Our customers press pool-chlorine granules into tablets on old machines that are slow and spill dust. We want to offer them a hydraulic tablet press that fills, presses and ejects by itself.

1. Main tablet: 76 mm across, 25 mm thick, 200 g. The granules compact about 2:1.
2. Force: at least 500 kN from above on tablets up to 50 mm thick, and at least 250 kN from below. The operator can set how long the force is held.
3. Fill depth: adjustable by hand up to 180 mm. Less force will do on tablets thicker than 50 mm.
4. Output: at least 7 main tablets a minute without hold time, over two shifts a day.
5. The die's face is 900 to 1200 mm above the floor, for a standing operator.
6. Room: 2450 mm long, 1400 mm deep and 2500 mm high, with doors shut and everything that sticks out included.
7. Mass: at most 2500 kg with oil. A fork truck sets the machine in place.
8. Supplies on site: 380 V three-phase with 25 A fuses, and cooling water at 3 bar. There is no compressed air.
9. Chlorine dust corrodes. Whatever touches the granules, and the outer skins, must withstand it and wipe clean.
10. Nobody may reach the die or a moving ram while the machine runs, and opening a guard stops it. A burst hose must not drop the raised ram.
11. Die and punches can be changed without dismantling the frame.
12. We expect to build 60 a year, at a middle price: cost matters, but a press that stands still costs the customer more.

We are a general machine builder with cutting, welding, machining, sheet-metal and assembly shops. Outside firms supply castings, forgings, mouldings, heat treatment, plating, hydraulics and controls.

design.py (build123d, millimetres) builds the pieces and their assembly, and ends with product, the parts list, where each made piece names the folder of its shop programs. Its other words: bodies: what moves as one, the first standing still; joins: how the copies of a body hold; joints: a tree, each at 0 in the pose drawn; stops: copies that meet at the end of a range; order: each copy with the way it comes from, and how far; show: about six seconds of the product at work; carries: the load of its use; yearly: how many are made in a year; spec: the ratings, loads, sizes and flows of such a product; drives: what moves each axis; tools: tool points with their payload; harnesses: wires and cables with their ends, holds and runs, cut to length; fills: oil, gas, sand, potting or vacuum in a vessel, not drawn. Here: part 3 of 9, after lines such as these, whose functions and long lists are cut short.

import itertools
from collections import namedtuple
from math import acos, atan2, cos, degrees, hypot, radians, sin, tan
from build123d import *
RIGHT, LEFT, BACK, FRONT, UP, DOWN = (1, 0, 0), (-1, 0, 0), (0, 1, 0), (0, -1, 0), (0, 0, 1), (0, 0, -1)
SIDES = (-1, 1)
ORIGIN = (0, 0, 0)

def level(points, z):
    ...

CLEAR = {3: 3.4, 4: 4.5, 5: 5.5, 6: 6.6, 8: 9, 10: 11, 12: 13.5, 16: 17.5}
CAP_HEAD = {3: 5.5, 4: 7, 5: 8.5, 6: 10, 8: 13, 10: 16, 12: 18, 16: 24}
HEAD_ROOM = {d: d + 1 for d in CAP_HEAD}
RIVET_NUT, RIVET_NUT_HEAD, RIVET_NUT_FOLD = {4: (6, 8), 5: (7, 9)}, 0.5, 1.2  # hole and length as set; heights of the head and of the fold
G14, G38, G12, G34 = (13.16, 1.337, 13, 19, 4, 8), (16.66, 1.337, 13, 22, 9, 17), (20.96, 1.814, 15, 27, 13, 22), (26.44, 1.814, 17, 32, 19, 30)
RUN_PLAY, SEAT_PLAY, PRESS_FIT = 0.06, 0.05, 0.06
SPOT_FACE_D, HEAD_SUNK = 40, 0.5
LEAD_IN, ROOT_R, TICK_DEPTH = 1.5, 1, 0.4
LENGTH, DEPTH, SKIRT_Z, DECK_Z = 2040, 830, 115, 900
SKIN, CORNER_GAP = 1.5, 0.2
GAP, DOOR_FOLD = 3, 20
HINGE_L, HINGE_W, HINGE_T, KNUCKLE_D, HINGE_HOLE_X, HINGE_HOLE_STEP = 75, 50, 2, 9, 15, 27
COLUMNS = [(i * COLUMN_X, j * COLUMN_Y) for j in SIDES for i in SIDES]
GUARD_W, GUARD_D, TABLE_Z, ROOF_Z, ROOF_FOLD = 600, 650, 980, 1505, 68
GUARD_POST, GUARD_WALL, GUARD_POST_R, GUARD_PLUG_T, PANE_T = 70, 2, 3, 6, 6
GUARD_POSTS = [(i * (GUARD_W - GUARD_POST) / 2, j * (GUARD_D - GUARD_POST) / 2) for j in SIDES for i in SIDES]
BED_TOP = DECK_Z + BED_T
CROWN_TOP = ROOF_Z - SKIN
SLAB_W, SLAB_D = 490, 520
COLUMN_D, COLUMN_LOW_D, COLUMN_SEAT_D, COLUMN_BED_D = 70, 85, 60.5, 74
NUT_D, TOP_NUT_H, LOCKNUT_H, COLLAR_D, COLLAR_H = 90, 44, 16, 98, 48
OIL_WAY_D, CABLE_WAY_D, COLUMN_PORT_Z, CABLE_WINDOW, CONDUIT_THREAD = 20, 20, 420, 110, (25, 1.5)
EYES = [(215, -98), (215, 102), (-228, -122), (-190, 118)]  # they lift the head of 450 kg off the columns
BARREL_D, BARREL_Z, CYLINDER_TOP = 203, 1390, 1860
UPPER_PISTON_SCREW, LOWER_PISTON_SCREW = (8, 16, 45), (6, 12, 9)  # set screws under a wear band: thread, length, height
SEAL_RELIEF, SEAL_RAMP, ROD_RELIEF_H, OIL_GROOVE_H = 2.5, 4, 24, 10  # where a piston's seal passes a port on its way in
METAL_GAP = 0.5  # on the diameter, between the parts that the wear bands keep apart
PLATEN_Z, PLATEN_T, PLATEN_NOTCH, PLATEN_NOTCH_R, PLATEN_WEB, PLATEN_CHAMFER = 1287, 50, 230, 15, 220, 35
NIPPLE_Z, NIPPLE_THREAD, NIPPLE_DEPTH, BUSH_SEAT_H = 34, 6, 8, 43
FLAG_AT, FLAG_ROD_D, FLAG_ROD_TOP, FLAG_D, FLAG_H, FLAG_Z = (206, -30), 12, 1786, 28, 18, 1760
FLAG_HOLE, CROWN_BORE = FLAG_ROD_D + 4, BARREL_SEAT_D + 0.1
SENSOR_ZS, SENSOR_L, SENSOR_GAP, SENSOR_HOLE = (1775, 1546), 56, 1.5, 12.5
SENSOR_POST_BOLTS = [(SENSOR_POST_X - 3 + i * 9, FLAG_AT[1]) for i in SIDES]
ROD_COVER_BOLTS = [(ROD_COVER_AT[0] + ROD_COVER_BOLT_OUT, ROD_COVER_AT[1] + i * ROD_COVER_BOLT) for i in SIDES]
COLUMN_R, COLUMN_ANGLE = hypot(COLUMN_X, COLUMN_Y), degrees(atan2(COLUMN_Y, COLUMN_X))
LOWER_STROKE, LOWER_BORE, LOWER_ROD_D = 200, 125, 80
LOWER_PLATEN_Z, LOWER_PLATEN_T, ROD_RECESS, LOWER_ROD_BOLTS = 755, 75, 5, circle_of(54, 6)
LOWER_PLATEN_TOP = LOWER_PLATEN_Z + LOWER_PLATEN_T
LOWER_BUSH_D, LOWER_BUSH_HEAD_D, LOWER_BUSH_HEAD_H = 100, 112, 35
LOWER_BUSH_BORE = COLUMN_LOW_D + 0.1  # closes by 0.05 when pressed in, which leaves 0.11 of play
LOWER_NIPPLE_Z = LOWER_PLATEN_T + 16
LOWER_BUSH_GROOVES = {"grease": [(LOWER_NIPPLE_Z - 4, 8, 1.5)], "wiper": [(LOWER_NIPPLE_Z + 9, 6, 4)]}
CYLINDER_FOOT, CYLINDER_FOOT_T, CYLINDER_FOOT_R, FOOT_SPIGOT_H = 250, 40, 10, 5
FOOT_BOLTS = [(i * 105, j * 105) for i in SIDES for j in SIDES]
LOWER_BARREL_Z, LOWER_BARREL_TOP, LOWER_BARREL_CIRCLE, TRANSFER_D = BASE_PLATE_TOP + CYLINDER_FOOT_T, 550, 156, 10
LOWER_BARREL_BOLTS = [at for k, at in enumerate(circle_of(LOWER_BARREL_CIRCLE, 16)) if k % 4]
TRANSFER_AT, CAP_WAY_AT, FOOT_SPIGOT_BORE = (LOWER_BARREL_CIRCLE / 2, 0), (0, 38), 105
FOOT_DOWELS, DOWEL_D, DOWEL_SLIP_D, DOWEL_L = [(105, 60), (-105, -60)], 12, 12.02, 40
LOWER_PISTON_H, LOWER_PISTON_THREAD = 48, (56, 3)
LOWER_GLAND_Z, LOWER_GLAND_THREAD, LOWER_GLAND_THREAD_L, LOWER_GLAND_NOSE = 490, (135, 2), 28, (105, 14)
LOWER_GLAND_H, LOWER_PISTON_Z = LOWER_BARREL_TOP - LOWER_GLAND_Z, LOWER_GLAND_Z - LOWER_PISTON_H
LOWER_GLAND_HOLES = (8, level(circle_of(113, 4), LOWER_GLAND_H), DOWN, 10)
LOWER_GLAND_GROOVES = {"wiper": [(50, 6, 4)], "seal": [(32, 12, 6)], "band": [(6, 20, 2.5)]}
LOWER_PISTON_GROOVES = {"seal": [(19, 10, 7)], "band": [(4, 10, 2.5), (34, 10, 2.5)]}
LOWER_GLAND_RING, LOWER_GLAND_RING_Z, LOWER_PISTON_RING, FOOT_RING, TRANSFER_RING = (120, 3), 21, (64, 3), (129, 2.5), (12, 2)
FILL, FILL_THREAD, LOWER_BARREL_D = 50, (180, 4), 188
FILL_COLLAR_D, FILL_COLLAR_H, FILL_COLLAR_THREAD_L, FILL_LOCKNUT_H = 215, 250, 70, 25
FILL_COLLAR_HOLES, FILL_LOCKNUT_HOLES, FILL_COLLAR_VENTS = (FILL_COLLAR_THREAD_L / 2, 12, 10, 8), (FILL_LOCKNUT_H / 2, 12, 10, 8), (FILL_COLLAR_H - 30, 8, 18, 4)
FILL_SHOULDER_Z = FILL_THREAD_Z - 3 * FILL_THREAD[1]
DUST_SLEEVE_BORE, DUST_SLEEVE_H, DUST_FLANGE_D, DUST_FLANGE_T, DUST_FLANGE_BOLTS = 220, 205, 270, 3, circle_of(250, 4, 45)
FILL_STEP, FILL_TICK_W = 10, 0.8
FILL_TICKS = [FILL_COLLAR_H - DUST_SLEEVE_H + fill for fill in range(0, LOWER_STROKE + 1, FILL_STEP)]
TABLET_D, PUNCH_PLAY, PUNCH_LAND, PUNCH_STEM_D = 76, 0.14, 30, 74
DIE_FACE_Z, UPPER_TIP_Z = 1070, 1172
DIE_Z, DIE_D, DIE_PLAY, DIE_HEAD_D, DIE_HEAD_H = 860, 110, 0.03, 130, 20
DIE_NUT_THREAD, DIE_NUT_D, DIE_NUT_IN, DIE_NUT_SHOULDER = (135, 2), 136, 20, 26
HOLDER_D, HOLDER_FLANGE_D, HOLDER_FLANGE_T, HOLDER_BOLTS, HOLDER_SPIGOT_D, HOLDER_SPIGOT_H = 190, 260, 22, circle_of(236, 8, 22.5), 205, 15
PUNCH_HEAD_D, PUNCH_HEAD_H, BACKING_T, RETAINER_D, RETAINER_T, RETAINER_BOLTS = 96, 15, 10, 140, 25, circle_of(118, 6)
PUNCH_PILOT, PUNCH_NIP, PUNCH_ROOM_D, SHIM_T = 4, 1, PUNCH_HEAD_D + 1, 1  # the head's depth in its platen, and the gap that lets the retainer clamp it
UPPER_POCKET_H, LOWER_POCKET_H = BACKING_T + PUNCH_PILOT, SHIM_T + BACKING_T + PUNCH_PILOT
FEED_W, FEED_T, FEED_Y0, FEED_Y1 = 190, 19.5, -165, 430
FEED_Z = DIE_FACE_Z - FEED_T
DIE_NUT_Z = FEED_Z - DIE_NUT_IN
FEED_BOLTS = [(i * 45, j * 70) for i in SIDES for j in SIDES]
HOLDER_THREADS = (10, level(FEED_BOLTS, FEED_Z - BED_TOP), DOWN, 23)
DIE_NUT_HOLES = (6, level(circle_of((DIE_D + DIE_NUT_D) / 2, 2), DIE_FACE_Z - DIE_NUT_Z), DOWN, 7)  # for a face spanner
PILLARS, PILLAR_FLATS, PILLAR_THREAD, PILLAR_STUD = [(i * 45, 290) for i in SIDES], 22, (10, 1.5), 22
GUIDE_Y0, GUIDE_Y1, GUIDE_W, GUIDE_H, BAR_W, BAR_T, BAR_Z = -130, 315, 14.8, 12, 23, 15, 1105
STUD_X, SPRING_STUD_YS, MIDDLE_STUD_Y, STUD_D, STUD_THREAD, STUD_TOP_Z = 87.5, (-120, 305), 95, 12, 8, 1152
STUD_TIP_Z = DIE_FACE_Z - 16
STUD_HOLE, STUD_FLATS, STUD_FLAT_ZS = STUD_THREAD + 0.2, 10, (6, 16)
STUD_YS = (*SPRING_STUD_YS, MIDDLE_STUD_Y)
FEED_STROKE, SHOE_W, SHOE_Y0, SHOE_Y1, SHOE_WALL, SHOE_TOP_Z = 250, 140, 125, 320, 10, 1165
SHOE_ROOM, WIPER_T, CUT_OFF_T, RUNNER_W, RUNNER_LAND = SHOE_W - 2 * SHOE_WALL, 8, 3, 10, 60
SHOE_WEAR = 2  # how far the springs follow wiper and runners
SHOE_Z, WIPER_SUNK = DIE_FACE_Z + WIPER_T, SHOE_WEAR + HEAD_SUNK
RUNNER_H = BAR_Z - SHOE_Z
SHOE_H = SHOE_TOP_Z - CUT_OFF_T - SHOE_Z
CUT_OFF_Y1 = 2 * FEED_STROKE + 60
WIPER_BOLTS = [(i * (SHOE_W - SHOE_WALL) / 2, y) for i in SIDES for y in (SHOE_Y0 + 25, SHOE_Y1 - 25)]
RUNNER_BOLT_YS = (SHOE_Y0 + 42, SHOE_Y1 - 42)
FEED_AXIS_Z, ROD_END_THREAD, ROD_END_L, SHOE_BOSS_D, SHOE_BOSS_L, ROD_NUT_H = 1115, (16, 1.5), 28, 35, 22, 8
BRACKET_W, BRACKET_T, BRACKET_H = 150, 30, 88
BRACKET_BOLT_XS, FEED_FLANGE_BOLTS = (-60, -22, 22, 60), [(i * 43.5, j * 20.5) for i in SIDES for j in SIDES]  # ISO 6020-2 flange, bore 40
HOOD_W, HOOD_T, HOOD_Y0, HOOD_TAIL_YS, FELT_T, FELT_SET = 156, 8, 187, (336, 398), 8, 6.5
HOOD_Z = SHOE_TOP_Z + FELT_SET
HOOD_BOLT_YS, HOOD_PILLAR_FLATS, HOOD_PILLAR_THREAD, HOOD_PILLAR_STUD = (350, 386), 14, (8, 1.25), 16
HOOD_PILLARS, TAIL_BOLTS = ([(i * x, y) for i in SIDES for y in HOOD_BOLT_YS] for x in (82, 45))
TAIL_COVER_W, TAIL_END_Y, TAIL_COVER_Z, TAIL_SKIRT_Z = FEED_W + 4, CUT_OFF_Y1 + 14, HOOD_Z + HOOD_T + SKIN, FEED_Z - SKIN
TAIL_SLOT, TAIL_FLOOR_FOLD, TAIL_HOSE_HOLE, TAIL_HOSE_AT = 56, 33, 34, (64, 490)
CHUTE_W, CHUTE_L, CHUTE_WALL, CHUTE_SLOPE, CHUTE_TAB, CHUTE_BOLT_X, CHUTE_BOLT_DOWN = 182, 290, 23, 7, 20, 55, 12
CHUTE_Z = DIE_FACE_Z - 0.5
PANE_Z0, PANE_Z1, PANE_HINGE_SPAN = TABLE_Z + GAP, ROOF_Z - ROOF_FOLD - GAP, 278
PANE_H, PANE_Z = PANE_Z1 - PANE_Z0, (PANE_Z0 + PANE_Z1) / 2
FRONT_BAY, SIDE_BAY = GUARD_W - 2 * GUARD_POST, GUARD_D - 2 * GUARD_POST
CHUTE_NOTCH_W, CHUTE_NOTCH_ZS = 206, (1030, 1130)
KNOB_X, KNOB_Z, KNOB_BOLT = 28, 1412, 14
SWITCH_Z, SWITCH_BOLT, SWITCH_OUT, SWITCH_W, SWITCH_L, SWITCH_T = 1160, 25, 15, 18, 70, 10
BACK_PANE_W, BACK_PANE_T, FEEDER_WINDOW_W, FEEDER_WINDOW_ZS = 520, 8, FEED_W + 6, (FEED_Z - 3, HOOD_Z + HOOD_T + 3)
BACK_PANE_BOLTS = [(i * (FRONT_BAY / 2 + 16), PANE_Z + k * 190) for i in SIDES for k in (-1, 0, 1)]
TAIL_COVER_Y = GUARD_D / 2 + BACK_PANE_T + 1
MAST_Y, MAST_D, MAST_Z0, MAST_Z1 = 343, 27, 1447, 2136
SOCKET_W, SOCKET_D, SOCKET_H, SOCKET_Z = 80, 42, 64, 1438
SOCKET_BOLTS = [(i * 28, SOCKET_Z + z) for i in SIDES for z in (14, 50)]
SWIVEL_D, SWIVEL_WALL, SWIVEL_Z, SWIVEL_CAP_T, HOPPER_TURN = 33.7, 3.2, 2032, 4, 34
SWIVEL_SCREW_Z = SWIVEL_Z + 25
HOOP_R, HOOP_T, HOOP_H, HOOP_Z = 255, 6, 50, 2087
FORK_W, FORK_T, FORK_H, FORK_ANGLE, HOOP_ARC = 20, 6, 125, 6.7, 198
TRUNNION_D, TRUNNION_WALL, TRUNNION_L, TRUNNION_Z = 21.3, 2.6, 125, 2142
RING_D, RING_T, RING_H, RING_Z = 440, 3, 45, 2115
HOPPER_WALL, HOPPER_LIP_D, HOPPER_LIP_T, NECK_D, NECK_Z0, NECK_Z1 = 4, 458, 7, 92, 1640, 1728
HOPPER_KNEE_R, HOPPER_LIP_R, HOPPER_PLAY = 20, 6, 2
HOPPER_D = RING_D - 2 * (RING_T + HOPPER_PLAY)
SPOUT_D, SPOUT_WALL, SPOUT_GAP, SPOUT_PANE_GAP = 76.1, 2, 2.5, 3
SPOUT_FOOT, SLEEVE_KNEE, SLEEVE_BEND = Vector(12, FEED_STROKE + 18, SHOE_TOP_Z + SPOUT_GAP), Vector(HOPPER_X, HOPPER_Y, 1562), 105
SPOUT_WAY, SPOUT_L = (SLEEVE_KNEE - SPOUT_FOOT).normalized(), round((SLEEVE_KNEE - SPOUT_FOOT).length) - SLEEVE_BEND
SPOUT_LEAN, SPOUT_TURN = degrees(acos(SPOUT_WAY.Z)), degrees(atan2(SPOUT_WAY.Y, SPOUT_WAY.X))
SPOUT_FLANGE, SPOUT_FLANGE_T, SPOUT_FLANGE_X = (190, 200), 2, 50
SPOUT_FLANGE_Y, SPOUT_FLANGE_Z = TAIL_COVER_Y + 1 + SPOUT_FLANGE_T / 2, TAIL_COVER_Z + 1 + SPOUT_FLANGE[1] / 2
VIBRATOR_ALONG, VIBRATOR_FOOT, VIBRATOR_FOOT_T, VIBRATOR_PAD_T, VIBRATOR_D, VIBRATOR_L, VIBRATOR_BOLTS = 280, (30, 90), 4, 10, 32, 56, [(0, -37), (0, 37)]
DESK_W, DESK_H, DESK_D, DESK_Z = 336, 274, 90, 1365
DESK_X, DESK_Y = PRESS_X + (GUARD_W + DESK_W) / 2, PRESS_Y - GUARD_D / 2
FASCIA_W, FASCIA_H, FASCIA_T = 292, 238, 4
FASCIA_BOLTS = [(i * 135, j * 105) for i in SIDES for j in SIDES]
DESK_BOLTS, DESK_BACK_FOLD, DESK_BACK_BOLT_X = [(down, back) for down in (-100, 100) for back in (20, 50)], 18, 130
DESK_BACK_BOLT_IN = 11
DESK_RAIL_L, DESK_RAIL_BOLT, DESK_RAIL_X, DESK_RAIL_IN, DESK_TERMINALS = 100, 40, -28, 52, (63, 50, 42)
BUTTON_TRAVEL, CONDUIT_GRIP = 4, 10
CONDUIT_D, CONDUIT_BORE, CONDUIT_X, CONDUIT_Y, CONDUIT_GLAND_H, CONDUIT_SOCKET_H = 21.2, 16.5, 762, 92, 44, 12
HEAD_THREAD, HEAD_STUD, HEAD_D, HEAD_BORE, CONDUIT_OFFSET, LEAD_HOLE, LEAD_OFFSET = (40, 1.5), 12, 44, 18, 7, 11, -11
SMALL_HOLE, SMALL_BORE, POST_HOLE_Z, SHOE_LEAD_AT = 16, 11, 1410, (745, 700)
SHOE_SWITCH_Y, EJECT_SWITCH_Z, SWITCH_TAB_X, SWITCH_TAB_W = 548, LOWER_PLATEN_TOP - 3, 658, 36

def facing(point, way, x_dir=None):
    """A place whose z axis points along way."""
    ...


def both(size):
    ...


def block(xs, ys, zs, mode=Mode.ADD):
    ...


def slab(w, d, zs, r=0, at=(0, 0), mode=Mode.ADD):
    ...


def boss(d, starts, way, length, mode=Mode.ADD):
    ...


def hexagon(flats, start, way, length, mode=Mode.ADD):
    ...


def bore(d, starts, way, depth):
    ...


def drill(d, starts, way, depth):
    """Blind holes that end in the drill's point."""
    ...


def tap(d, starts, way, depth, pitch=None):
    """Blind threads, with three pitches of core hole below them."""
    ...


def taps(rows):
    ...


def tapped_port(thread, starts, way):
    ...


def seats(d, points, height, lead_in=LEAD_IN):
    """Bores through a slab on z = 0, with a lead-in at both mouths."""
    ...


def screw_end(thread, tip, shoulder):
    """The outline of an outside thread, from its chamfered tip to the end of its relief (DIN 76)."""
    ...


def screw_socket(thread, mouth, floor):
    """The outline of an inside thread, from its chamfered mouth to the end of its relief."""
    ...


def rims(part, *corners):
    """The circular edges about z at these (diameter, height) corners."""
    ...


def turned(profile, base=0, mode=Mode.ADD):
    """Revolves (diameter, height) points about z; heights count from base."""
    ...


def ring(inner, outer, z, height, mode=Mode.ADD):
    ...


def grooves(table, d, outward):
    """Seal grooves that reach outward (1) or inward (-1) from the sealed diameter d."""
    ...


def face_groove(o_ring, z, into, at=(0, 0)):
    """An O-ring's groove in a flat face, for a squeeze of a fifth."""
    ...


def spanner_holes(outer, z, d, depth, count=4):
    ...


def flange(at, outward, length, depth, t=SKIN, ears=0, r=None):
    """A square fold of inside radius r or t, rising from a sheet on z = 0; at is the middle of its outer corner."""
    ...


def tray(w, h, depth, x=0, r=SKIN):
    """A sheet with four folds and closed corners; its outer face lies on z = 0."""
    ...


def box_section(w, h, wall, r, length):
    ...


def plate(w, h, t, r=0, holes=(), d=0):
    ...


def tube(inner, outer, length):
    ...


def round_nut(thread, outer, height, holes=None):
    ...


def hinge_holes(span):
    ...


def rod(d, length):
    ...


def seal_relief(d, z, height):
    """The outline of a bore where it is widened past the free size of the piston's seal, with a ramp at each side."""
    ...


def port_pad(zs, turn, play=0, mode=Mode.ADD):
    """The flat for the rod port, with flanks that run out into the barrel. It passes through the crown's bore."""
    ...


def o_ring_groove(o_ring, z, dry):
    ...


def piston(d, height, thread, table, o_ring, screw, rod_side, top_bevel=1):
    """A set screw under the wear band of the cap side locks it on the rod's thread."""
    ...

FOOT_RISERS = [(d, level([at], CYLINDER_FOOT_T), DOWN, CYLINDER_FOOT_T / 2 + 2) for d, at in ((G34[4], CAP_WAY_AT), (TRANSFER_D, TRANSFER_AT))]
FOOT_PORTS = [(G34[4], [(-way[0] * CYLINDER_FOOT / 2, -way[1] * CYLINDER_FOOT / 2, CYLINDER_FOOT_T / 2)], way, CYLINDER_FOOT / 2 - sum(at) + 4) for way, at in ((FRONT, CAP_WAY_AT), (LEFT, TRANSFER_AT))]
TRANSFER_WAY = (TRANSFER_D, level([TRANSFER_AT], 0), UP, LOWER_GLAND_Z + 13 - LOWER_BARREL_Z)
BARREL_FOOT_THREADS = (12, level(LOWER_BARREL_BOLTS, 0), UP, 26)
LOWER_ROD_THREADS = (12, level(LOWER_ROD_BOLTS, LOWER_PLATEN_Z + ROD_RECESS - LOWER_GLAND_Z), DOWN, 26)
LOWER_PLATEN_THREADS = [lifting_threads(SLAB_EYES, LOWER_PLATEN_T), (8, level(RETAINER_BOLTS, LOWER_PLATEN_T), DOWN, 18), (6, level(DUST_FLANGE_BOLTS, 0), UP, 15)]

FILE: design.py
def make_cylinder_foot():
    """The rear port lifts the ram; the right one feeds the rod side through the barrel's wall."""
    top = CYLINDER_FOOT_T
    with BuildPart() as part:
        slab(CYLINDER_FOOT, CYLINDER_FOOT, (0, top), CYLINDER_FOOT_R)
        ring(FOOT_SPIGOT_BORE, LOWER_BORE - SEAT_PLAY, top, FOOT_SPIGOT_H)
        bore(CLEAR[16], level(FOOT_BOLTS, 0), UP, top)
        bore(DOWEL_SLIP_D, level(FOOT_DOWELS, 0), UP, top)
        bore(CLEAR[12], level(LOWER_BARREL_BOLTS, 0), UP, top)
        bore(CAP_HEAD[12] + 2, level(LOWER_BARREL_BOLTS, 0), UP, HEAD_ROOM[12])
        face_groove(FOOT_RING, top, -1)
        face_groove(TRANSFER_RING, top, -1, TRANSFER_AT)
        for way in FOOT_RISERS + FOOT_PORTS:
            drill(*way)
        for _, mouth, way, _ in FOOT_PORTS:
            tapped_port(G34, mouth, way)
    return part.part


def make_lower_barrel():
    thread_z, groove_z = LOWER_BARREL_TOP - LOWER_GLAND_THREAD_L, LOWER_GLAND_Z + 2
    with BuildPart() as part:
        turned([*screw_end(FILL_THREAD, LOWER_BARREL_TOP, FILL_SHOULDER_Z), (LOWER_BARREL_D, FILL_SHOULDER_Z), (LOWER_BARREL_D, LOWER_BARREL_Z), (LOWER_BORE, LOWER_BARREL_Z),
                *seal_relief(LOWER_BORE, groove_z, OIL_GROOVE_H), (LOWER_BORE, thread_z - 4), (LOWER_BORE + 3, thread_z), *screw_socket(LOWER_GLAND_THREAD, LOWER_BARREL_TOP, thread_z)[::-1]], LOWER_BARREL_Z)
        chamfer(rims(part, (LOWER_BORE, 0), (LOWER_BARREL_D, 0)), 0.6)
        ring(LOWER_BORE, LOWER_BARREL_CIRCLE, groove_z - LOWER_BARREL_Z, OIL_GROOVE_H, Mode.SUBTRACT)
        drill(*TRANSFER_WAY)
        tap(*BARREL_FOOT_THREADS)
    return part.part


def make_lower_gland():
    inside, outside, (nose, nose_h) = LOWER_ROD_D + METAL_GAP, LOWER_BORE - 0.1, LOWER_GLAND_NOSE
    thread, thread_z = LOWER_GLAND_THREAD[0], LOWER_GLAND_H - LOWER_GLAND_THREAD_L
    with BuildPart() as part:
        turned([(inside, 0), (nose, 0), (nose, nose_h), (outside - 1.5, nose_h), (outside, nose_h + 2), (outside, thread_z), (thread, thread_z), (thread, LOWER_GLAND_H), (inside, LOWER_GLAND_H)])
        chamfer(rims(part, (inside, 0), (inside, LOWER_GLAND_H), (nose, 0)), 1)
        chamfer(rims(part, (thread, thread_z), (thread, LOWER_GLAND_H)), LEAD_IN)
        grooves(LOWER_GLAND_GROOVES, LOWER_ROD_D, 1)
        o_ring_groove(LOWER_GLAND_RING, LOWER_GLAND_RING_Z, 1)
        drill(*LOWER_GLAND_HOLES)
    return part.part


def make_lower_piston():
    return piston(LOWER_BORE, LOWER_PISTON_H, LOWER_PISTON_THREAD, LOWER_PISTON_GROOVES, LOWER_PISTON_RING, LOWER_PISTON_SCREW, 1)


def make_lower_rod():
    d, top, tip = LOWER_ROD_D - RUN_PLAY, LOWER_PLATEN_Z + ROD_RECESS, LOWER_PISTON_Z + 3
    end = screw_end(LOWER_PISTON_THREAD, tip, LOWER_GLAND_Z)
    with BuildPart() as part:
        turned([(0, tip), *end, (d - 2, LOWER_GLAND_Z), (d, LOWER_GLAND_Z + 1), (d, top - 2.5), (d - 2, top), (0, top)], LOWER_GLAND_Z)
        fillet(rims(part, (end[-1][0], 0)), ROOT_R)
        tap(*LOWER_ROD_THREADS)
    return part.part


def make_fill_collar():
    """The lower platen lands on its rim, which sets the depth of fill and takes the full top force. With the ram raised, the dust sleeve's edge reads the fill on its rings."""
    thread, clear = FILL_THREAD[0], FILL_THREAD[0] + 4
    with BuildPart() as part:
        turned([(thread, 0), (FILL_COLLAR_D, 0), (FILL_COLLAR_D, FILL_COLLAR_H), (clear, FILL_COLLAR_H), (clear, FILL_COLLAR_THREAD_L + 2), (thread, FILL_COLLAR_THREAD_L)])
        chamfer(rims(part, (thread, 0), (FILL_COLLAR_D, 0), (FILL_COLLAR_D, FILL_COLLAR_H)), LEAD_IN)
        with BuildSketch(Plane.XZ), Locations(*[(FILL_COLLAR_D / 2, z) for z in FILL_TICKS]):
            Rectangle(2 * TICK_DEPTH, FILL_TICK_W)
        revolve(axis=Axis.Z, mode=Mode.SUBTRACT)
        spanner_holes(FILL_COLLAR_D, *FILL_COLLAR_HOLES)
        spanner_holes(FILL_COLLAR_D, *FILL_COLLAR_VENTS)
    return part.part


def make_fill_locknut():
    return round_nut(FILL_THREAD, FILL_COLLAR_D, FILL_LOCKNUT_H, FILL_LOCKNUT_HOLES)


def make_lower_platen():
    rod_bolts = level(LOWER_ROD_BOLTS, LOWER_PLATEN_T)
    with BuildPart() as part:
        slab(SLAB_W, SLAB_D, (0, LOWER_PLATEN_T), 60)
        seats(LOWER_BUSH_D, COLUMNS, LOWER_PLATEN_T)
        bore(LOWER_ROD_D, [ORIGIN], UP, ROD_RECESS)
        bore(PUNCH_ROOM_D, [(0, 0, LOWER_PLATEN_T)], DOWN, LOWER_POCKET_H)
        bore(CLEAR[12], rod_bolts, DOWN, LOWER_PLATEN_T)
        bore(CAP_HEAD[12] + 2, rod_bolts, DOWN, LOWER_POCKET_H + HEAD_ROOM[12])
        taps(LOWER_PLATEN_THREADS)
    return part.part


def make_dust_flange():
    with BuildPart() as part:
        ring(DUST_SLEEVE_BORE, DUST_FLANGE_D, 0, DUST_FLANGE_T)
        bore(CLEAR[6], level(DUST_FLANGE_BOLTS, 0), UP, DUST_FLANGE_T)
    return part.part


def make_dust_sleeve():
    """Hangs from the lower platen over the fill collar: it keeps powder off the rod and the stop, and fingers out of the gap."""
    return tube(DUST_SLEEVE_BORE, DUST_SLEEVE_BORE + 2 * SKIN, DUST_SLEEVE_H - DUST_FLANGE_T)


def make_lower_bush():
    seat, top = LOWER_BUSH_D + PRESS_FIT, LOWER_PLATEN_T + LOWER_BUSH_HEAD_H
    with BuildPart() as part:
        turned([(LOWER_BUSH_BORE, 0), (seat - 1.5, 0), (seat, 3), (seat, LOWER_PLATEN_T), (LOWER_BUSH_HEAD_D, LOWER_PLATEN_T), (LOWER_BUSH_HEAD_D, top), (LOWER_BUSH_BORE, top)])
        chamfer(rims(part, (LOWER_BUSH_BORE, 0), (LOWER_BUSH_BORE, top), (LOWER_BUSH_HEAD_D, top)), 1)
        grooves(LOWER_BUSH_GROOVES, COLUMN_LOW_D, 1)
        bore(NIPPLE_THREAD, [(0, 0, LOWER_NIPPLE_Z)], RIGHT, LOWER_BUSH_HEAD_D)
    return part.part


# ---- Tooling


def make_die():
    seat, head, head_z = DIE_D - DIE_PLAY, DIE_HEAD_D - 0.5, DIE_NUT_Z - DIE_HEAD_H
    with BuildPart() as part:
        turned([(TABLET_D + 2, DIE_Z), (seat - 3, DIE_Z), (seat, DIE_Z + 4), (seat, head_z), (head, head_z), (head, DIE_NUT_Z), (seat, DIE_NUT_Z), (seat, DIE_FACE_Z),
                (TABLET_D + 1, DIE_FACE_Z), (TABLET_D, DIE_FACE_Z - 2), (TABLET_D, DIE_Z + 2)], DIE_Z)
        fillet(rims(part, (seat, head_z - DIE_Z), (seat, DIE_NUT_Z - DIE_Z)), ROOT_R)
        chamfer(rims(part, (head, head_z - DIE_Z), (head, DIE_NUT_Z - DIE_Z)), 1)
    return part.part


def make_die_nut():
    """Holds the die down against the ejector, flush with the feed plate; nut and die come out through that plate."""
    height, rim = DIE_FACE_Z - DIE_NUT_Z, DIE_NUT_D - 0.2
    with BuildPart() as part:
        turned([(DIE_D, 0), *screw_end(DIE_NUT_THREAD, 0, DIE_NUT_SHOULDER), (rim, DIE_NUT_SHOULDER), (rim, height), (DIE_D, height)])
        chamfer(rims(part, (DIE_D, 0)), LEAD_IN)
        drill(*DIE_NUT_HOLES)
    return part.part


def make_die_holder():
    """Its flange stands on the machined bed, in an opening of the cover."""
    top, floor = FEED_Z - BED_TOP, DIE_NUT_Z - DIE_HEAD_H - BED_TOP
    with BuildPart() as part:
        turned([(DIE_D, -HOLDER_SPIGOT_H), (HOLDER_SPIGOT_D - 3, -HOLDER_SPIGOT_H), (HOLDER_SPIGOT_D - SEAT_PLAY, 2 - HOLDER_SPIGOT_H), (HOLDER_SPIGOT_D - SEAT_PLAY, 0), (HOLDER_FLANGE_D, 0),
                (HOLDER_FLANGE_D, HOLDER_FLANGE_T), (HOLDER_D, HOLDER_FLANGE_T), (HOLDER_D, top), *screw_socket(DIE_NUT_THREAD, top, top - DIE_NUT_IN - 3),
                (DIE_HEAD_D, top - DIE_NUT_IN - 3), (DIE_HEAD_D, floor), (DIE_D, floor)])
        chamfer(rims(part, (DIE_D, floor), (HOLDER_D, top), (HOLDER_FLANGE_D, HOLDER_FLANGE_T)), LEAD_IN)
        fillet(rims(part, (HOLDER_D, HOLDER_FLANGE_T)), 3)
        bore(CLEAR[12], level(HOLDER_BOLTS, 0), UP, HOLDER_FLANGE_T)
        tap(*HOLDER_THREADS)
    return part.part


def punch(length):
    tip, head = TABLET_D - PUNCH_PLAY, PUNCH_HEAD_D - SEAT_PLAY
    with BuildPart() as part:
        turned([(0, 0), (head, 0), (head, PUNCH_HEAD_H), (PUNCH_STEM_D, PUNCH_HEAD_H), (PUNCH_STEM_D, length - PUNCH_LAND - 4), (tip, length - PUNCH_LAND), (tip, length), (0, length)])
        fillet(rims(part, (PUNCH_STEM_D, PUNCH_HEAD_H)), 2)
        chamfer(rims(part, (head, 0), (head, PUNCH_HEAD_H)), 1)
    return part.part


def make_upper_punch():
    """Its head has 0.5 a side in the platen: the tip is entered into the die, which centres it, before the retainer is tightened."""
    return punch(PLATEN_Z + PUNCH_PILOT - UPPER_TIP_Z)


def make_lower_punch():
    return punch(DIE_FACE_Z - LOWER_PLATEN_TOP + PUNCH_PILOT)


def make_punch_retainer():
    """It bears on the punch's head alone, and stays off the platen."""
    bolts, pocket = level(RETAINER_BOLTS, RETAINER_T), PUNCH_HEAD_H - PUNCH_PILOT - PUNCH_NIP
    with BuildPart() as part:
        ring(TABLET_D + 1, RETAINER_D, 0, RETAINER_T)
        bore(PUNCH_ROOM_D, [ORIGIN], UP, pocket)
        chamfer(rims(part, (TABLET_D + 1, pocket), (PUNCH_ROOM_D, 0), (RETAINER_D, RETAINER_T)), 1)
        bore(CLEAR[8], bolts, DOWN, RETAINER_T)
        bore(CAP_HEAD[8] + 1, bolts, DOWN, HEAD_ROOM[8])
    return part.part


def make_punch_shim():
    """Its thickness is chosen at fitting, from 0.4 to 1.6, to bring the raised lower punch flush with the die."""
    return rod(PUNCH_HEAD_D, SHIM_T)


def make_backing_plate():
    with BuildPart() as part:
        boss(PUNCH_HEAD_D - 0.5, [ORIGIN], UP, BACKING_T)
        chamfer(part.edges().filter_by(GeomType.CIRCLE), 0.6)
    return part.part


# ---- Feeder


STUD_THREADS = (STUD_THREAD, [(i * STUD_X, y, FEED_T) for i in SIDES for y in STUD_YS], DOWN, FEED_T)
BRACKET_HOLES = (CLEAR[8], [(x, FEED_Y1 - BRACKET_T / 2, FEED_T) for x in BRACKET_BOLT_XS], DOWN, FEED_T)
CHUTE_THREADS = (5, [(i * CHUTE_BOLT_X, FEED_Y0, CHUTE_Z - CHUTE_BOLT_DOWN - FEED_Z) for i in SIDES], BACK, 12)
WIPER_THREADS = (4, [(0, y, 0) for _, y in WIPER_BOLTS[:2]], UP, 10)
RUNNER_THREADS = (5, [(-SHOE_WALL / 2, y, RUNNER_H / 2) for y in RUNNER_BOLT_YS], RIGHT, SHOE_WALL)
RUNNER_BOLTS = [(y - (SHOE_Y0 + SHOE_Y1) / 2, 0) for y in RUNNER_BOLT_YS]
BRACKET_BORE = (36, [(0, 0, FEED_AXIS_Z - DIE_FACE_Z)], FRONT, BRACKET_T)
FEED_FLANGE_THREADS = (10, [(x, 0, FEED_AXIS_Z - DIE_FACE_Z + z) for x, z in FEED_FLANGE_BOLTS], FRONT, BRACKET_T)
BRACKET_THREADS = [(8, [(x, -BRACKET_T / 2, 0) for x in BRACKET_BOLT_XS], UP, 17)]
HOOD_PILLAR_THREADS = (HOOD_PILLAR_THREAD[0], level(HOOD_PILLARS, FEED_T), DOWN, FEED_T)
TAIL_THREADS = (5, level(TAIL_BOLTS, HOOD_T), DOWN, HOOD_T)


def make_feed_plate():
    with BuildPart() as part:
        block(both(FEED_W), (FEED_Y0, FEED_Y1), (0, FEED_T))
        bore(DIE_NUT_D, [ORIGIN], UP, FEED_T)
        sunk_holes(10, level(FEED_BOLTS + PILLARS, FEED_T), DOWN, FEED_T)
        bore(*STUD_THREADS)
        bore(*HOOD_PILLAR_THREADS)
        bore(*BRACKET_HOLES)
        tap(*CHUTE_THREADS)
    return part.part


def pillar(flats, height, thread, stud_l):
    with BuildPart() as part:
        hexagon(flats, ORIGIN, UP, height)
        turned([(0, -stud_l), *screw_end(thread, -stud_l, 0), (0, 0)])
        tap(thread[0], [(0, 0, height)], DOWN, stud_l + 2)
    return part.part


def make_table_pillar():
    """Stands on the bed, and carries the end of the feed plate that the feed cylinder hangs on."""
    return pillar(PILLAR_FLATS, FEED_Z - BED_TOP, PILLAR_THREAD, PILLAR_STUD)


def make_hood_pillar():
    """Sets the spout's height from the face that the shoe slides on."""
    return pillar(HOOD_PILLAR_FLATS, HOOD_Z - DIE_FACE_Z, HOOD_PILLAR_THREAD, HOOD_PILLAR_STUD)


def sunk_rim(d):
    return 2.24 * d + 2 * HEAD_SUNK


def sunk_holes(d, starts, way, depth, sunk=HEAD_SUNK):
    """Clearance holes that leave ISO 10642 heads a little under a sliding face."""
    rim, well = sunk_rim(d), sunk - HEAD_SUNK
    with BuildPart() as tool:
        turned([(0, -1), (rim, -1), (rim, well), (CLEAR[d], well + (rim - CLEAR[d]) / 2), (CLEAR[d], depth), (0, depth)])
    with Locations(*[facing(start, way) for start in starts]):
        add(tool.part, mode=Mode.SUBTRACT)


def feeder_strip(width, height):
    """Its holes lie on x = 0, and its outer side on the feed plate's edge."""
    edge = FEED_W / 2 - STUD_X
    with BuildPart() as part:
        block((edge - width, edge), (GUIDE_Y0, GUIDE_Y1), both(height))
        bore(STUD_HOLE, [(0, y, -height / 2) for y in STUD_YS], UP, height)
    return part.part


def make_guide_rail():
    return feeder_strip(GUIDE_W, GUIDE_H)


def make_hold_down_bar():
    return feeder_strip(BAR_W, BAR_T)

def feeder_stud(top):
    foot, collar = DIE_FACE_Z + GUIDE_H, BAR_Z - SHOE_WEAR
    with BuildPart() as part:
        turned([(0, STUD_TIP_Z), (STUD_THREAD - 1.5, STUD_TIP_Z), (STUD_THREAD, STUD_TIP_Z + 0.75), (STUD_THREAD, foot), (STUD_D, foot), (STUD_D, collar), (STUD_THREAD, collar),
                (STUD_THREAD, top - 0.75), (STUD_THREAD - 1.5, top), (0, top)], foot)
        for side in SIDES:
            block((side * STUD_FLATS / 2, side * STUD_D), both(STUD_D), STUD_FLAT_ZS, Mode.SUBTRACT)
    return part.part


def make_spring_stud():
    return feeder_stud(STUD_TOP_Z)


def make_guide_stud():
    return feeder_stud(BAR_Z + BAR_T - 1)


def make_shoe_side():
    with BuildPart() as part:
        block(both(SHOE_WALL), (SHOE_Y0, SHOE_Y1), (0, SHOE_H))
        tap(*WIPER_THREADS)
        bore(*RUNNER_THREADS)
    return part.part


def make_shoe_wall():
    return plate(SHOE_ROOM, SHOE_H, SHOE_WALL)


def make_cut_off_plate():
    """Its tail shuts the spout while the shoe is forward."""
    with BuildPart() as part:
        block(both(SHOE_W), (SHOE_Y0, CUT_OFF_Y1), (0, CUT_OFF_T))
        slab(SHOE_ROOM, SHOE_ROOM, (0, CUT_OFF_T), 3, (0, FEED_STROKE), Mode.SUBTRACT)
    return part.part


def make_shoe_boss():
    return tube(ROD_END_THREAD[0], SHOE_BOSS_D, SHOE_BOSS_L)


def make_shoe_wiper():
    with BuildPart() as part:
        block(both(SHOE_W + 4), (SHOE_Y0, SHOE_Y1), (0, WIPER_T))
        slab(SHOE_ROOM - 8, SHOE_ROOM, (0, WIPER_T), 6, (0, FEED_STROKE), Mode.SUBTRACT)
        sunk_holes(4, level(WIPER_BOLTS, 0), UP, WIPER_T, WIPER_SUNK)
    return part.part


def make_shoe_runner():
    """The sprung bar bears on the land in its middle, and so presses the whole wiper at both ends of the stroke."""
    half, edge = (SHOE_Y1 - SHOE_Y0) / 2, RUNNER_H / 2
    side = [(half, edge - SHOE_WEAR), (RUNNER_LAND / 2, edge), (-RUNNER_LAND / 2, edge), (-half, edge - SHOE_WEAR)]
    with BuildPart() as part:
        with BuildSketch():
            Polygon(*side, *[(-x, -y) for x, y in side], align=None)
        extrude(amount=RUNNER_W)
        sunk_holes(5, level(RUNNER_BOLTS, RUNNER_W), DOWN, RUNNER_W)
    return part.part


def make_cylinder_bracket():
    with BuildPart() as part:
        block(both(BRACKET_W), (-BRACKET_T, 0), (0, BRACKET_H))
        bore(*BRACKET_BORE)
        bore(*FEED_FLANGE_THREADS)
        taps(BRACKET_THREADS)
    return part.part


def make_tail_cover():
    """With the tail floor it shuts the feeder in behind the back pane; its end wall straddles the cylinder. Lies face down."""
    flat, end, deep = TAIL_COVER_W - 4 * SKIN, TAIL_END_Y - 2 * SKIN, TAIL_COVER_Z - TAIL_SKIRT_Z
    with BuildPart() as part:
        block(both(flat), (TAIL_COVER_Y, end), (0, SKIN))
        for side in SIDES:
            flange((side * TAIL_COVER_W / 2, (TAIL_COVER_Y + end) / 2), (side, 0, 0), end - TAIL_COVER_Y, deep)
        flange((0, TAIL_END_Y), BACK, flat, deep, ears=SKIN - CORNER_GAP)
        block(both(TAIL_SLOT), (end, TAIL_END_Y), (TAIL_COVER_Z - FEED_AXIS_Z - TAIL_SLOT / 2, deep), Mode.SUBTRACT)
        bore(CLEAR[5], level(TAIL_BOLTS, 0), UP, SKIN)
        bore(SENSOR_HOLE, [(0, SHOE_SWITCH_Y, 0)], UP, SKIN)
    return part.part


def make_tail_floor():
    """The bracket's screws hold it under the feed plate."""
    flat, wall_y, fold_y = FEED_W - 4 * SKIN, TAIL_END_Y - 2 * SKIN, FEED_Y1 + 2
    end = wall_y - 2 * SKIN
    with BuildPart() as part:
        block(both(flat), (TAIL_COVER_Y, end), (0, SKIN))
        for side in SIDES:
            flange((side * FEED_W / 2, (fold_y + end) / 2), (side, 0, 0), end - fold_y, TAIL_FLOOR_FOLD)
        flange((0, wall_y), BACK, flat, TAIL_FLOOR_FOLD, ears=SKIN - CORNER_GAP)
        bore(CLEAR[8], [(x, y, 0) for x, y, _ in BRACKET_HOLES[1]], UP, SKIN)
        bore(TAIL_HOSE_HOLE, level([TAIL_HOSE_AT], 0), UP, SKIN)
    return part.part


def make_chute():
    """Its floor lies on z = 0 and runs toward -y; the tab at its head is folded down to stand upright."""
    floor = CHUTE_W - 4 * SKIN
    fold = Axis((0, 0, -SKIN), LEFT)
    with BuildPart() as part:
        block(both(floor), (-CHUTE_L, 0), (0, SKIN))
        head = part.faces().sort_by(Axis.Y)[-1]
        revolve(head, fold, 90 + CHUTE_SLOPE)
        extrude(head.rotate(fold, 90 + CHUTE_SLOPE), CHUTE_TAB - 2 * SKIN)
        for side in SIDES:
            flange((side * CHUTE_W / 2, -CHUTE_L / 2 - 2), (side, 0, 0), CHUTE_L - 4, CHUTE_WALL)
        with Locations(Pos(0, 0, -SKIN) * Rot(-CHUTE_SLOPE, 0, 0)):
            bore(CLEAR[5], [(i * CHUTE_BOLT_X, 0, 2 * SKIN - CHUTE_BOLT_DOWN) for i in SIDES], BACK, 3 * SKIN)
    return part.part


# ---- Guard


def make_bed_cover():
    with BuildPart() as part:
        tray(GUARD_W, GUARD_D, TABLE_Z - DECK_Z)
        bore(COLUMN_BED_D + 1, level(COLUMNS, 0), UP, SKIN)
        bore(HOLDER_FLANGE_D + 2, [ORIGIN], UP, SKIN)
        bore(PILLAR_FLATS + 5, [(x, -y, 0) for x, y in PILLARS], UP, SKIN)
    return part.part


def make_crown_cover():
    """Lies face down: its y runs toward the front."""
    def holes(d, points):
        bore(d, [(x, -y, 0) for x, y in points], UP, SKIN)

    with BuildPart() as part:
        slab(GUARD_W, GUARD_D, (0, SKIN), 4)
        for side in SIDES:
            slab(FRONT_BAY + 3, 4 * SKIN, (0, SKIN), at=(0, side * GUARD_D / 2), mode=Mode.SUBTRACT)
            slab(4 * SKIN, SIDE_BAY + 3, (0, SKIN), at=(side * GUARD_W / 2, 0), mode=Mode.SUBTRACT)
            flange((0, side * GUARD_D / 2), (0, side, 0), FRONT_BAY - 1, ROOF_FOLD)
            flange((side * GUARD_W / 2, 0), (side, 0, 0), SIDE_BAY - 1, ROOF_FOLD)
        holes(BARREL_D + 2, [(0, 0)])
        port_pad((0, SKIN), -COLUMN_ANGLE, 1, Mode.SUBTRACT)
        holes(NUT_D + 2, COLUMNS)
        holes(FLAG_HOLE, [FLAG_AT])
        holes(CLEAR[12], EYES)
        holes(CLEAR[5], SENSOR_POST_BOLTS + ROD_COVER_BOLTS + GUARD_POSTS)
        bore(CLEAR[8], [(x, -GUARD_D / 2, ROOF_Z - z) for x, z in SOCKET_BOLTS], BACK, SKIN)
    return part.part


def rivet_nut_holes(d, starts, way):
    hole = RIVET_NUT[d][0]
    with BuildPart() as tool:
        turned([(0, 0), (hole + 2 * RIVET_NUT_HEAD, 0), (hole, RIVET_NUT_HEAD), (hole, GUARD_WALL), (0, GUARD_WALL)])
    with Locations(*[facing(start, way) for start in starts]):
        add(tool.part, mode=Mode.SUBTRACT)


def guard_post(side, rear):
    half = GUARD_POST / 2
    hinge_in, hinge_zs = half + GAP / 2 - HINGE_HOLE_X, [PANE_Z - TABLE_Z + z for z in hinge_holes(PANE_HINGE_SPAN)]
    with BuildPart() as part:
        box_section(GUARD_POST, GUARD_POST, GUARD_WALL, GUARD_POST_R, CROWN_TOP - TABLE_Z)
        if rear:
            rivet_nut_holes(4, [(side * half, -hinge_in, z) for z in hinge_zs], (-side, 0, 0))
            rivet_nut_holes(5, [(x - side * (GUARD_W / 2 - half), half, z - TABLE_Z) for x, z in BACK_PANE_BOLTS if x * side > 0], FRONT)
        else:
            rivet_nut_holes(4, [(-side * hinge_in, -half, z) for z in hinge_zs], BACK)
            rivet_nut_holes(4, [(side * half, half - SWITCH_OUT, SWITCH_Z - TABLE_Z + k * SWITCH_BOLT) for k in SIDES], (-side, 0, 0))
            bore(12, [(side * half, half - SWITCH_OUT, SWITCH_Z - TABLE_Z)], (-side, 0, 0), GUARD_WALL)
            bore(SMALL_HOLE, [(half, half - SWITCH_OUT, POST_HOLE_Z - TABLE_Z)], LEFT, GUARD_POST if side > 0 else GUARD_WALL)
        if side > 0 and not rear:
            rivet_nut_holes(5, [(half, back - half, DESK_Z - down - TABLE_Z) for down, back in DESK_BOLTS], LEFT)
    return part.part


def make_front_left_post():
    return guard_post(-1, False)


def make_front_right_post():
    return guard_post(1, False)


def make_rear_left_post():
    return guard_post(-1, True)


def make_rear_right_post():
    return guard_post(1, True)


def make_post_plug():
    size = GUARD_POST - 2 * GUARD_WALL - 0.2
    return plate(size, size, GUARD_PLUG_T, 3, [(0, 0)], 5)


def pane(width):
    """x runs from the hinge line, y up from the middle."""
    block((GAP / 2, GAP / 2 + width), both(PANE_H), both(PANE_T))
    pane_holes([(HINGE_HOLE_X, y) for y in hinge_holes(PANE_HINGE_SPAN)])


def pane_holes(points):
    bore(CLEAR[4], level(points, -PANE_T / 2), UP, PANE_T)


def make_front_pane():
    middle = (FRONT_BAY - GAP) / 2
    with BuildPart() as part:
        pane(FRONT_BAY / 2 - 1.5 * GAP)
        slab(CHUTE_NOTCH_W, CHUTE_NOTCH_ZS[1] - CHUTE_NOTCH_ZS[0], both(PANE_T), 4, (middle, sum(CHUTE_NOTCH_ZS) / 2 - PANE_Z), Mode.SUBTRACT)
        pane_holes([(middle - KNOB_X + i * KNOB_BOLT, KNOB_Z - PANE_Z) for i in SIDES])
    return part.part


def side_pane():
    pane(SIDE_BAY - 2 * GAP)
    pane_holes([(SIDE_BAY - GAP / 2 - SWITCH_OUT, SWITCH_Z - PANE_Z + k * SWITCH_BOLT) for k in SIDES])


def make_left_pane():
    with BuildPart() as part:
        side_pane()
    return part.part


def make_right_pane():
    with BuildPart() as part:
        side_pane()
        slab(2 * (DESK_D - GUARD_POST + GAP), DESK_H + 2 * GAP, both(PANE_T), 4, (SIDE_BAY - GAP / 2, DESK_Z - PANE_Z), Mode.SUBTRACT)  # clears the control box
    return part.part


def spout_centre(y):
    """Where the spout's axis crosses the plane y: across and height."""
    centre = SPOUT_FOOT + SPOUT_WAY * (y - SPOUT_FOOT.Y) / SPOUT_WAY.Y
    return (centre.X, centre.Z)


def spout_hole(at, t, play, way=Vector(SPOUT_WAY.X, SPOUT_WAY.Z, SPOUT_WAY.Y), slot=0):
    """The square-cut oval through which the slanted spout passes a sheet; way is its axis as the sheet sees it; a slot runs on toward the spout's foot."""
    slant = hypot(way.X, way.Y) / way.Z
    with BuildSketch() as oval, Locations(Pos(*at) * Rot(0, 0, degrees(atan2(way.Y, way.X)))):
        Ellipse((SPOUT_D / 2 + play) / way.Z + slant * t / 2, SPOUT_D / 2 + play)
        if slot:
            Rectangle(slot, SPOUT_D + 2 * play, align=(Align.MAX, Align.CENTER))
    extrude(oval.sketch, t, mode=Mode.SUBTRACT)


def make_back_pane():
    """It touches neither feeder nor spout. y counts from the floor, z from its outer face inward."""
    (sill, head), spout = FEEDER_WINDOW_ZS, spout_centre((GUARD_D + BACK_PANE_T) / 2)
    with BuildPart() as part:
        slab(BACK_PANE_W, PANE_H, (0, BACK_PANE_T), 4, (0, PANE_Z))
        slab(FEEDER_WINDOW_W, head - sill, (0, BACK_PANE_T), 4, (0, (sill + head) / 2), Mode.SUBTRACT)
        spout_hole(spout, BACK_PANE_T, SPOUT_PANE_GAP, slot=spout[1] - FEED_AXIS_Z)
        bore(CLEAR[5], level(BACK_PANE_BOLTS, 0), UP, BACK_PANE_T)
    return part.part


# ---- Hopper and spout


def make_spout_flange():
    """Stands just off the back pane, and covers the slot through which the spout is pushed in. y counts from the floor."""
    with BuildPart() as part:
        slab(*SPOUT_FLANGE, (0, SPOUT_FLANGE_T), 10, (SPOUT_FLANGE_X, SPOUT_FLANGE_Z))
        spout_hole(spout_centre(SPOUT_FLANGE_Y), SPOUT_FLANGE_T, 0.3)
    return part.part


def spout_foot_hole(z, t, play):
    """In a level sheet at that height."""
    centre = SPOUT_FOOT + SPOUT_WAY * (z + t / 2 - SPOUT_FOOT.Z) / SPOUT_WAY.Z
    spout_hole((centre.X, centre.Y), t, play, SPOUT_WAY)


def make_spout_hood():
    """Carries the spout on four pillars of the feed plate, covers the shoe's mouth, and presses the felt on the cut-off plate."""
    with BuildPart() as part:
        block(both(HOOD_W), (HOOD_Y0, HOOD_TAIL_YS[0]), (0, HOOD_T))
        block(both(TAIL_COVER_W - 4 * SKIN), HOOD_TAIL_YS, (0, HOOD_T))
        fillet(part.edges().filter_by(Axis.Z), 4)
        spout_foot_hole(HOOD_Z, HOOD_T, 0.3)
        sunk_holes(HOOD_PILLAR_THREAD[0], level(HOOD_PILLARS, HOOD_T), DOWN, HOOD_T)
        bore(*TAIL_THREADS)
    return part.part


def make_spout_wiper():
    with BuildPart() as part:
        block(both(SHOE_W), (HOOD_Y0, HOOD_TAIL_YS[0]), (0, FELT_T))
        spout_foot_hole(HOOD_Z - FELT_T, FELT_T, 0.2)
    return part.part


def make_vibrator_pad():
    return plate(*VIBRATOR_FOOT, VIBRATOR_PAD_T, 0, VIBRATOR_BOLTS, 5)


def slanted(z, angle):
    return Plane((0, 0, z), z_dir=(sin(radians(angle)), 0, cos(radians(angle))))


def make_spout():
    with BuildPart() as part:
        ring(SPOUT_D - 2 * SPOUT_WALL, SPOUT_D, -SPOUT_D, SPOUT_L + SPOUT_D)
        split(bisect_by=slanted(0, -SPOUT_LEAN), keep=Keep.TOP)
    return part.part


MAST_SEAT = (MAST_D + 0.1, [(0, MAST_Y - GUARD_D / 2, SOCKET_H)], DOWN, SOCKET_Z + SOCKET_H - MAST_Z0)
SOCKET_HOLES = (CLEAR[8], [(x, SOCKET_D, z - SOCKET_Z) for x, z in SOCKET_BOLTS], FRONT, SOCKET_D)
MAST_SCREW = (8, [(0, SOCKET_D, SOCKET_H / 2)], FRONT, 12)


def make_mast_socket():
    with BuildPart() as part:
        block(both(SOCKET_W), (0, SOCKET_D), (0, SOCKET_H))
        for hole in (MAST_SEAT, SOCKET_HOLES, MAST_SCREW):
            bore(*hole)
    return part.part


def make_mast():
    return rod(MAST_D, MAST_Z1 - MAST_Z0)


def make_swivel_tube():
    with BuildPart() as part:
        ring(SWIVEL_D - 2 * SWIVEL_WALL, SWIVEL_D, 0, MAST_Z1 - SWIVEL_Z)
        bore(CLEAR[6], [(0, 0, SWIVEL_SCREW_Z - SWIVEL_Z)], BACK, SWIVEL_D)
    return part.part


def make_swivel_cap():
    return rod(SWIVEL_D, SWIVEL_CAP_T)


def make_hoop():
    with BuildPart() as part:
        with BuildSketch(Plane.XZ.rotated((0, 0, 180 - HOOP_ARC / 2))), Locations((HOOP_R, 0)):
            Rectangle(HOOP_T, HOOP_H, align=(Align.MAX, Align.MIN))
        revolve(axis=Axis.Z, revolution_arc=HOOP_ARC)
        bore(TRUNNION_D, [(0, -2 * HOOP_R, TRUNNION_Z - HOOP_Z)], BACK, 4 * HOOP_R)
    return part.part


def make_fork_bar():
    return plate(FORK_W, FORK_T, FORK_H)


def make_hopper_ring():
    return tube(RING_D - 2 * RING_T, RING_D, RING_H)


def make_trunnion():
    return tube(TRUNNION_D - 2 * TRUNNION_WALL, TRUNNION_D, TRUNNION_L)


def hopper_form(inset=0, past=0):
    """The hopper filled solid, less inset all round; past: how far it runs on beyond the two ends at which it is cut open."""
    neck, drum, rim = (d - 2 * inset for d in (NECK_D, HOPPER_D, HOPPER_LIP_D))
    knee, lip, top = inset * tan(atan2(HOPPER_D - NECK_D, 2 * (RING_Z - NECK_Z1)) / 2), RING_Z + RING_H + inset, RING_Z + RING_H + HOPPER_LIP_T + past
    with BuildPart() as part:
        turned([(0, NECK_Z0 - past), (neck, NECK_Z0 - past), (neck, NECK_Z1 + knee), (drum, RING_Z + knee), (drum, lip), (rim, lip), (rim, top), (0, top)], NECK_Z0)
        fillet(rims(part, (neck, NECK_Z1 + knee - NECK_Z0)), HOPPER_KNEE_R + inset)
        fillet(rims(part, (drum, RING_Z + knee - NECK_Z0)), HOPPER_KNEE_R - inset)
        fillet(rims(part, (drum, lip - NECK_Z0)), HOPPER_PLAY + inset)
        fillet(rims(part, (rim, lip - NECK_Z0)), HOPPER_LIP_R - inset)
    return part.part


def make_hopper():
    outside, inside = hopper_form(), hopper_form(HOPPER_WALL)
    with BuildPart() as part:
        add(outside)
        add(inside, mode=Mode.SUBTRACT)
    return part.part


# ---- Control box


def make_cable_head():
    """Closes the cable column: a socket for the conduit, and a hole for the switches' leads."""
    top = CONDUIT_SOCKET_H
    with BuildPart() as part:
        turned([(0, -HEAD_STUD), *screw_end(HEAD_THREAD, -HEAD_STUD, 0), (HEAD_D, 0), (HEAD_D, top - 2), (HEAD_D - 4, top), (0, top)])
        bore(CONDUIT_D, [(CONDUIT_OFFSET, 0, top)], DOWN, CONDUIT_GRIP)
        bore(HEAD_BORE, [(CONDUIT_OFFSET, 0, top)], DOWN, top + HEAD_STUD)
        bore(LEAD_HOLE, [(LEAD_OFFSET, 0, top)], DOWN, top + HEAD_STUD)
    return part.part


def make_control_box():
    """Lies on its face: x runs right, y down, z back."""
    with BuildPart() as part:
        tray(DESK_W, DESK_H, DESK_D)
        slab(FASCIA_W - 36, FASCIA_H - 48, (0, SKIN), 5, mode=Mode.SUBTRACT)
        bore(CLEAR[5], level(FASCIA_BOLTS, 0), UP, SKIN)
        bore(CLEAR[5], [(-DESK_W / 2, down, back) for down, back in DESK_BOLTS], RIGHT, SKIN)
        bore(SMALL_HOLE, [(-DESK_W / 2, DESK_Z - POST_HOLE_Z, GUARD_POST - SWITCH_OUT)], RIGHT, SKIN)
        bore(CONDUIT_THREAD[0] + 0.5, [(CONDUIT_X - DESK_X, -DESK_H / 2, CONDUIT_Y - DESK_Y)], BACK, SKIN)
        bore(4, [(i * DESK_BACK_BOLT_X, -DESK_H / 2, DESK_D - DESK_BACK_BOLT_IN) for i in SIDES], BACK, DESK_H)
        bore(CLEAR[4], [(DESK_RAIL_X + i * DESK_RAIL_BOLT, DESK_H / 2, DESK_RAIL_IN) for i in SIDES], FRONT, SKIN)
    return part.part


def make_control_box_back():
    height = DESK_H - 2 * SKIN
    with BuildPart() as part:
        tray(DESK_W - 2 * SKIN - 0.6, height, DESK_BACK_FOLD)
        bore(2.8, [(i * DESK_BACK_BOLT_X, -height / 2, DESK_BACK_BOLT_IN) for i in SIDES], BACK, height)
    return part.part
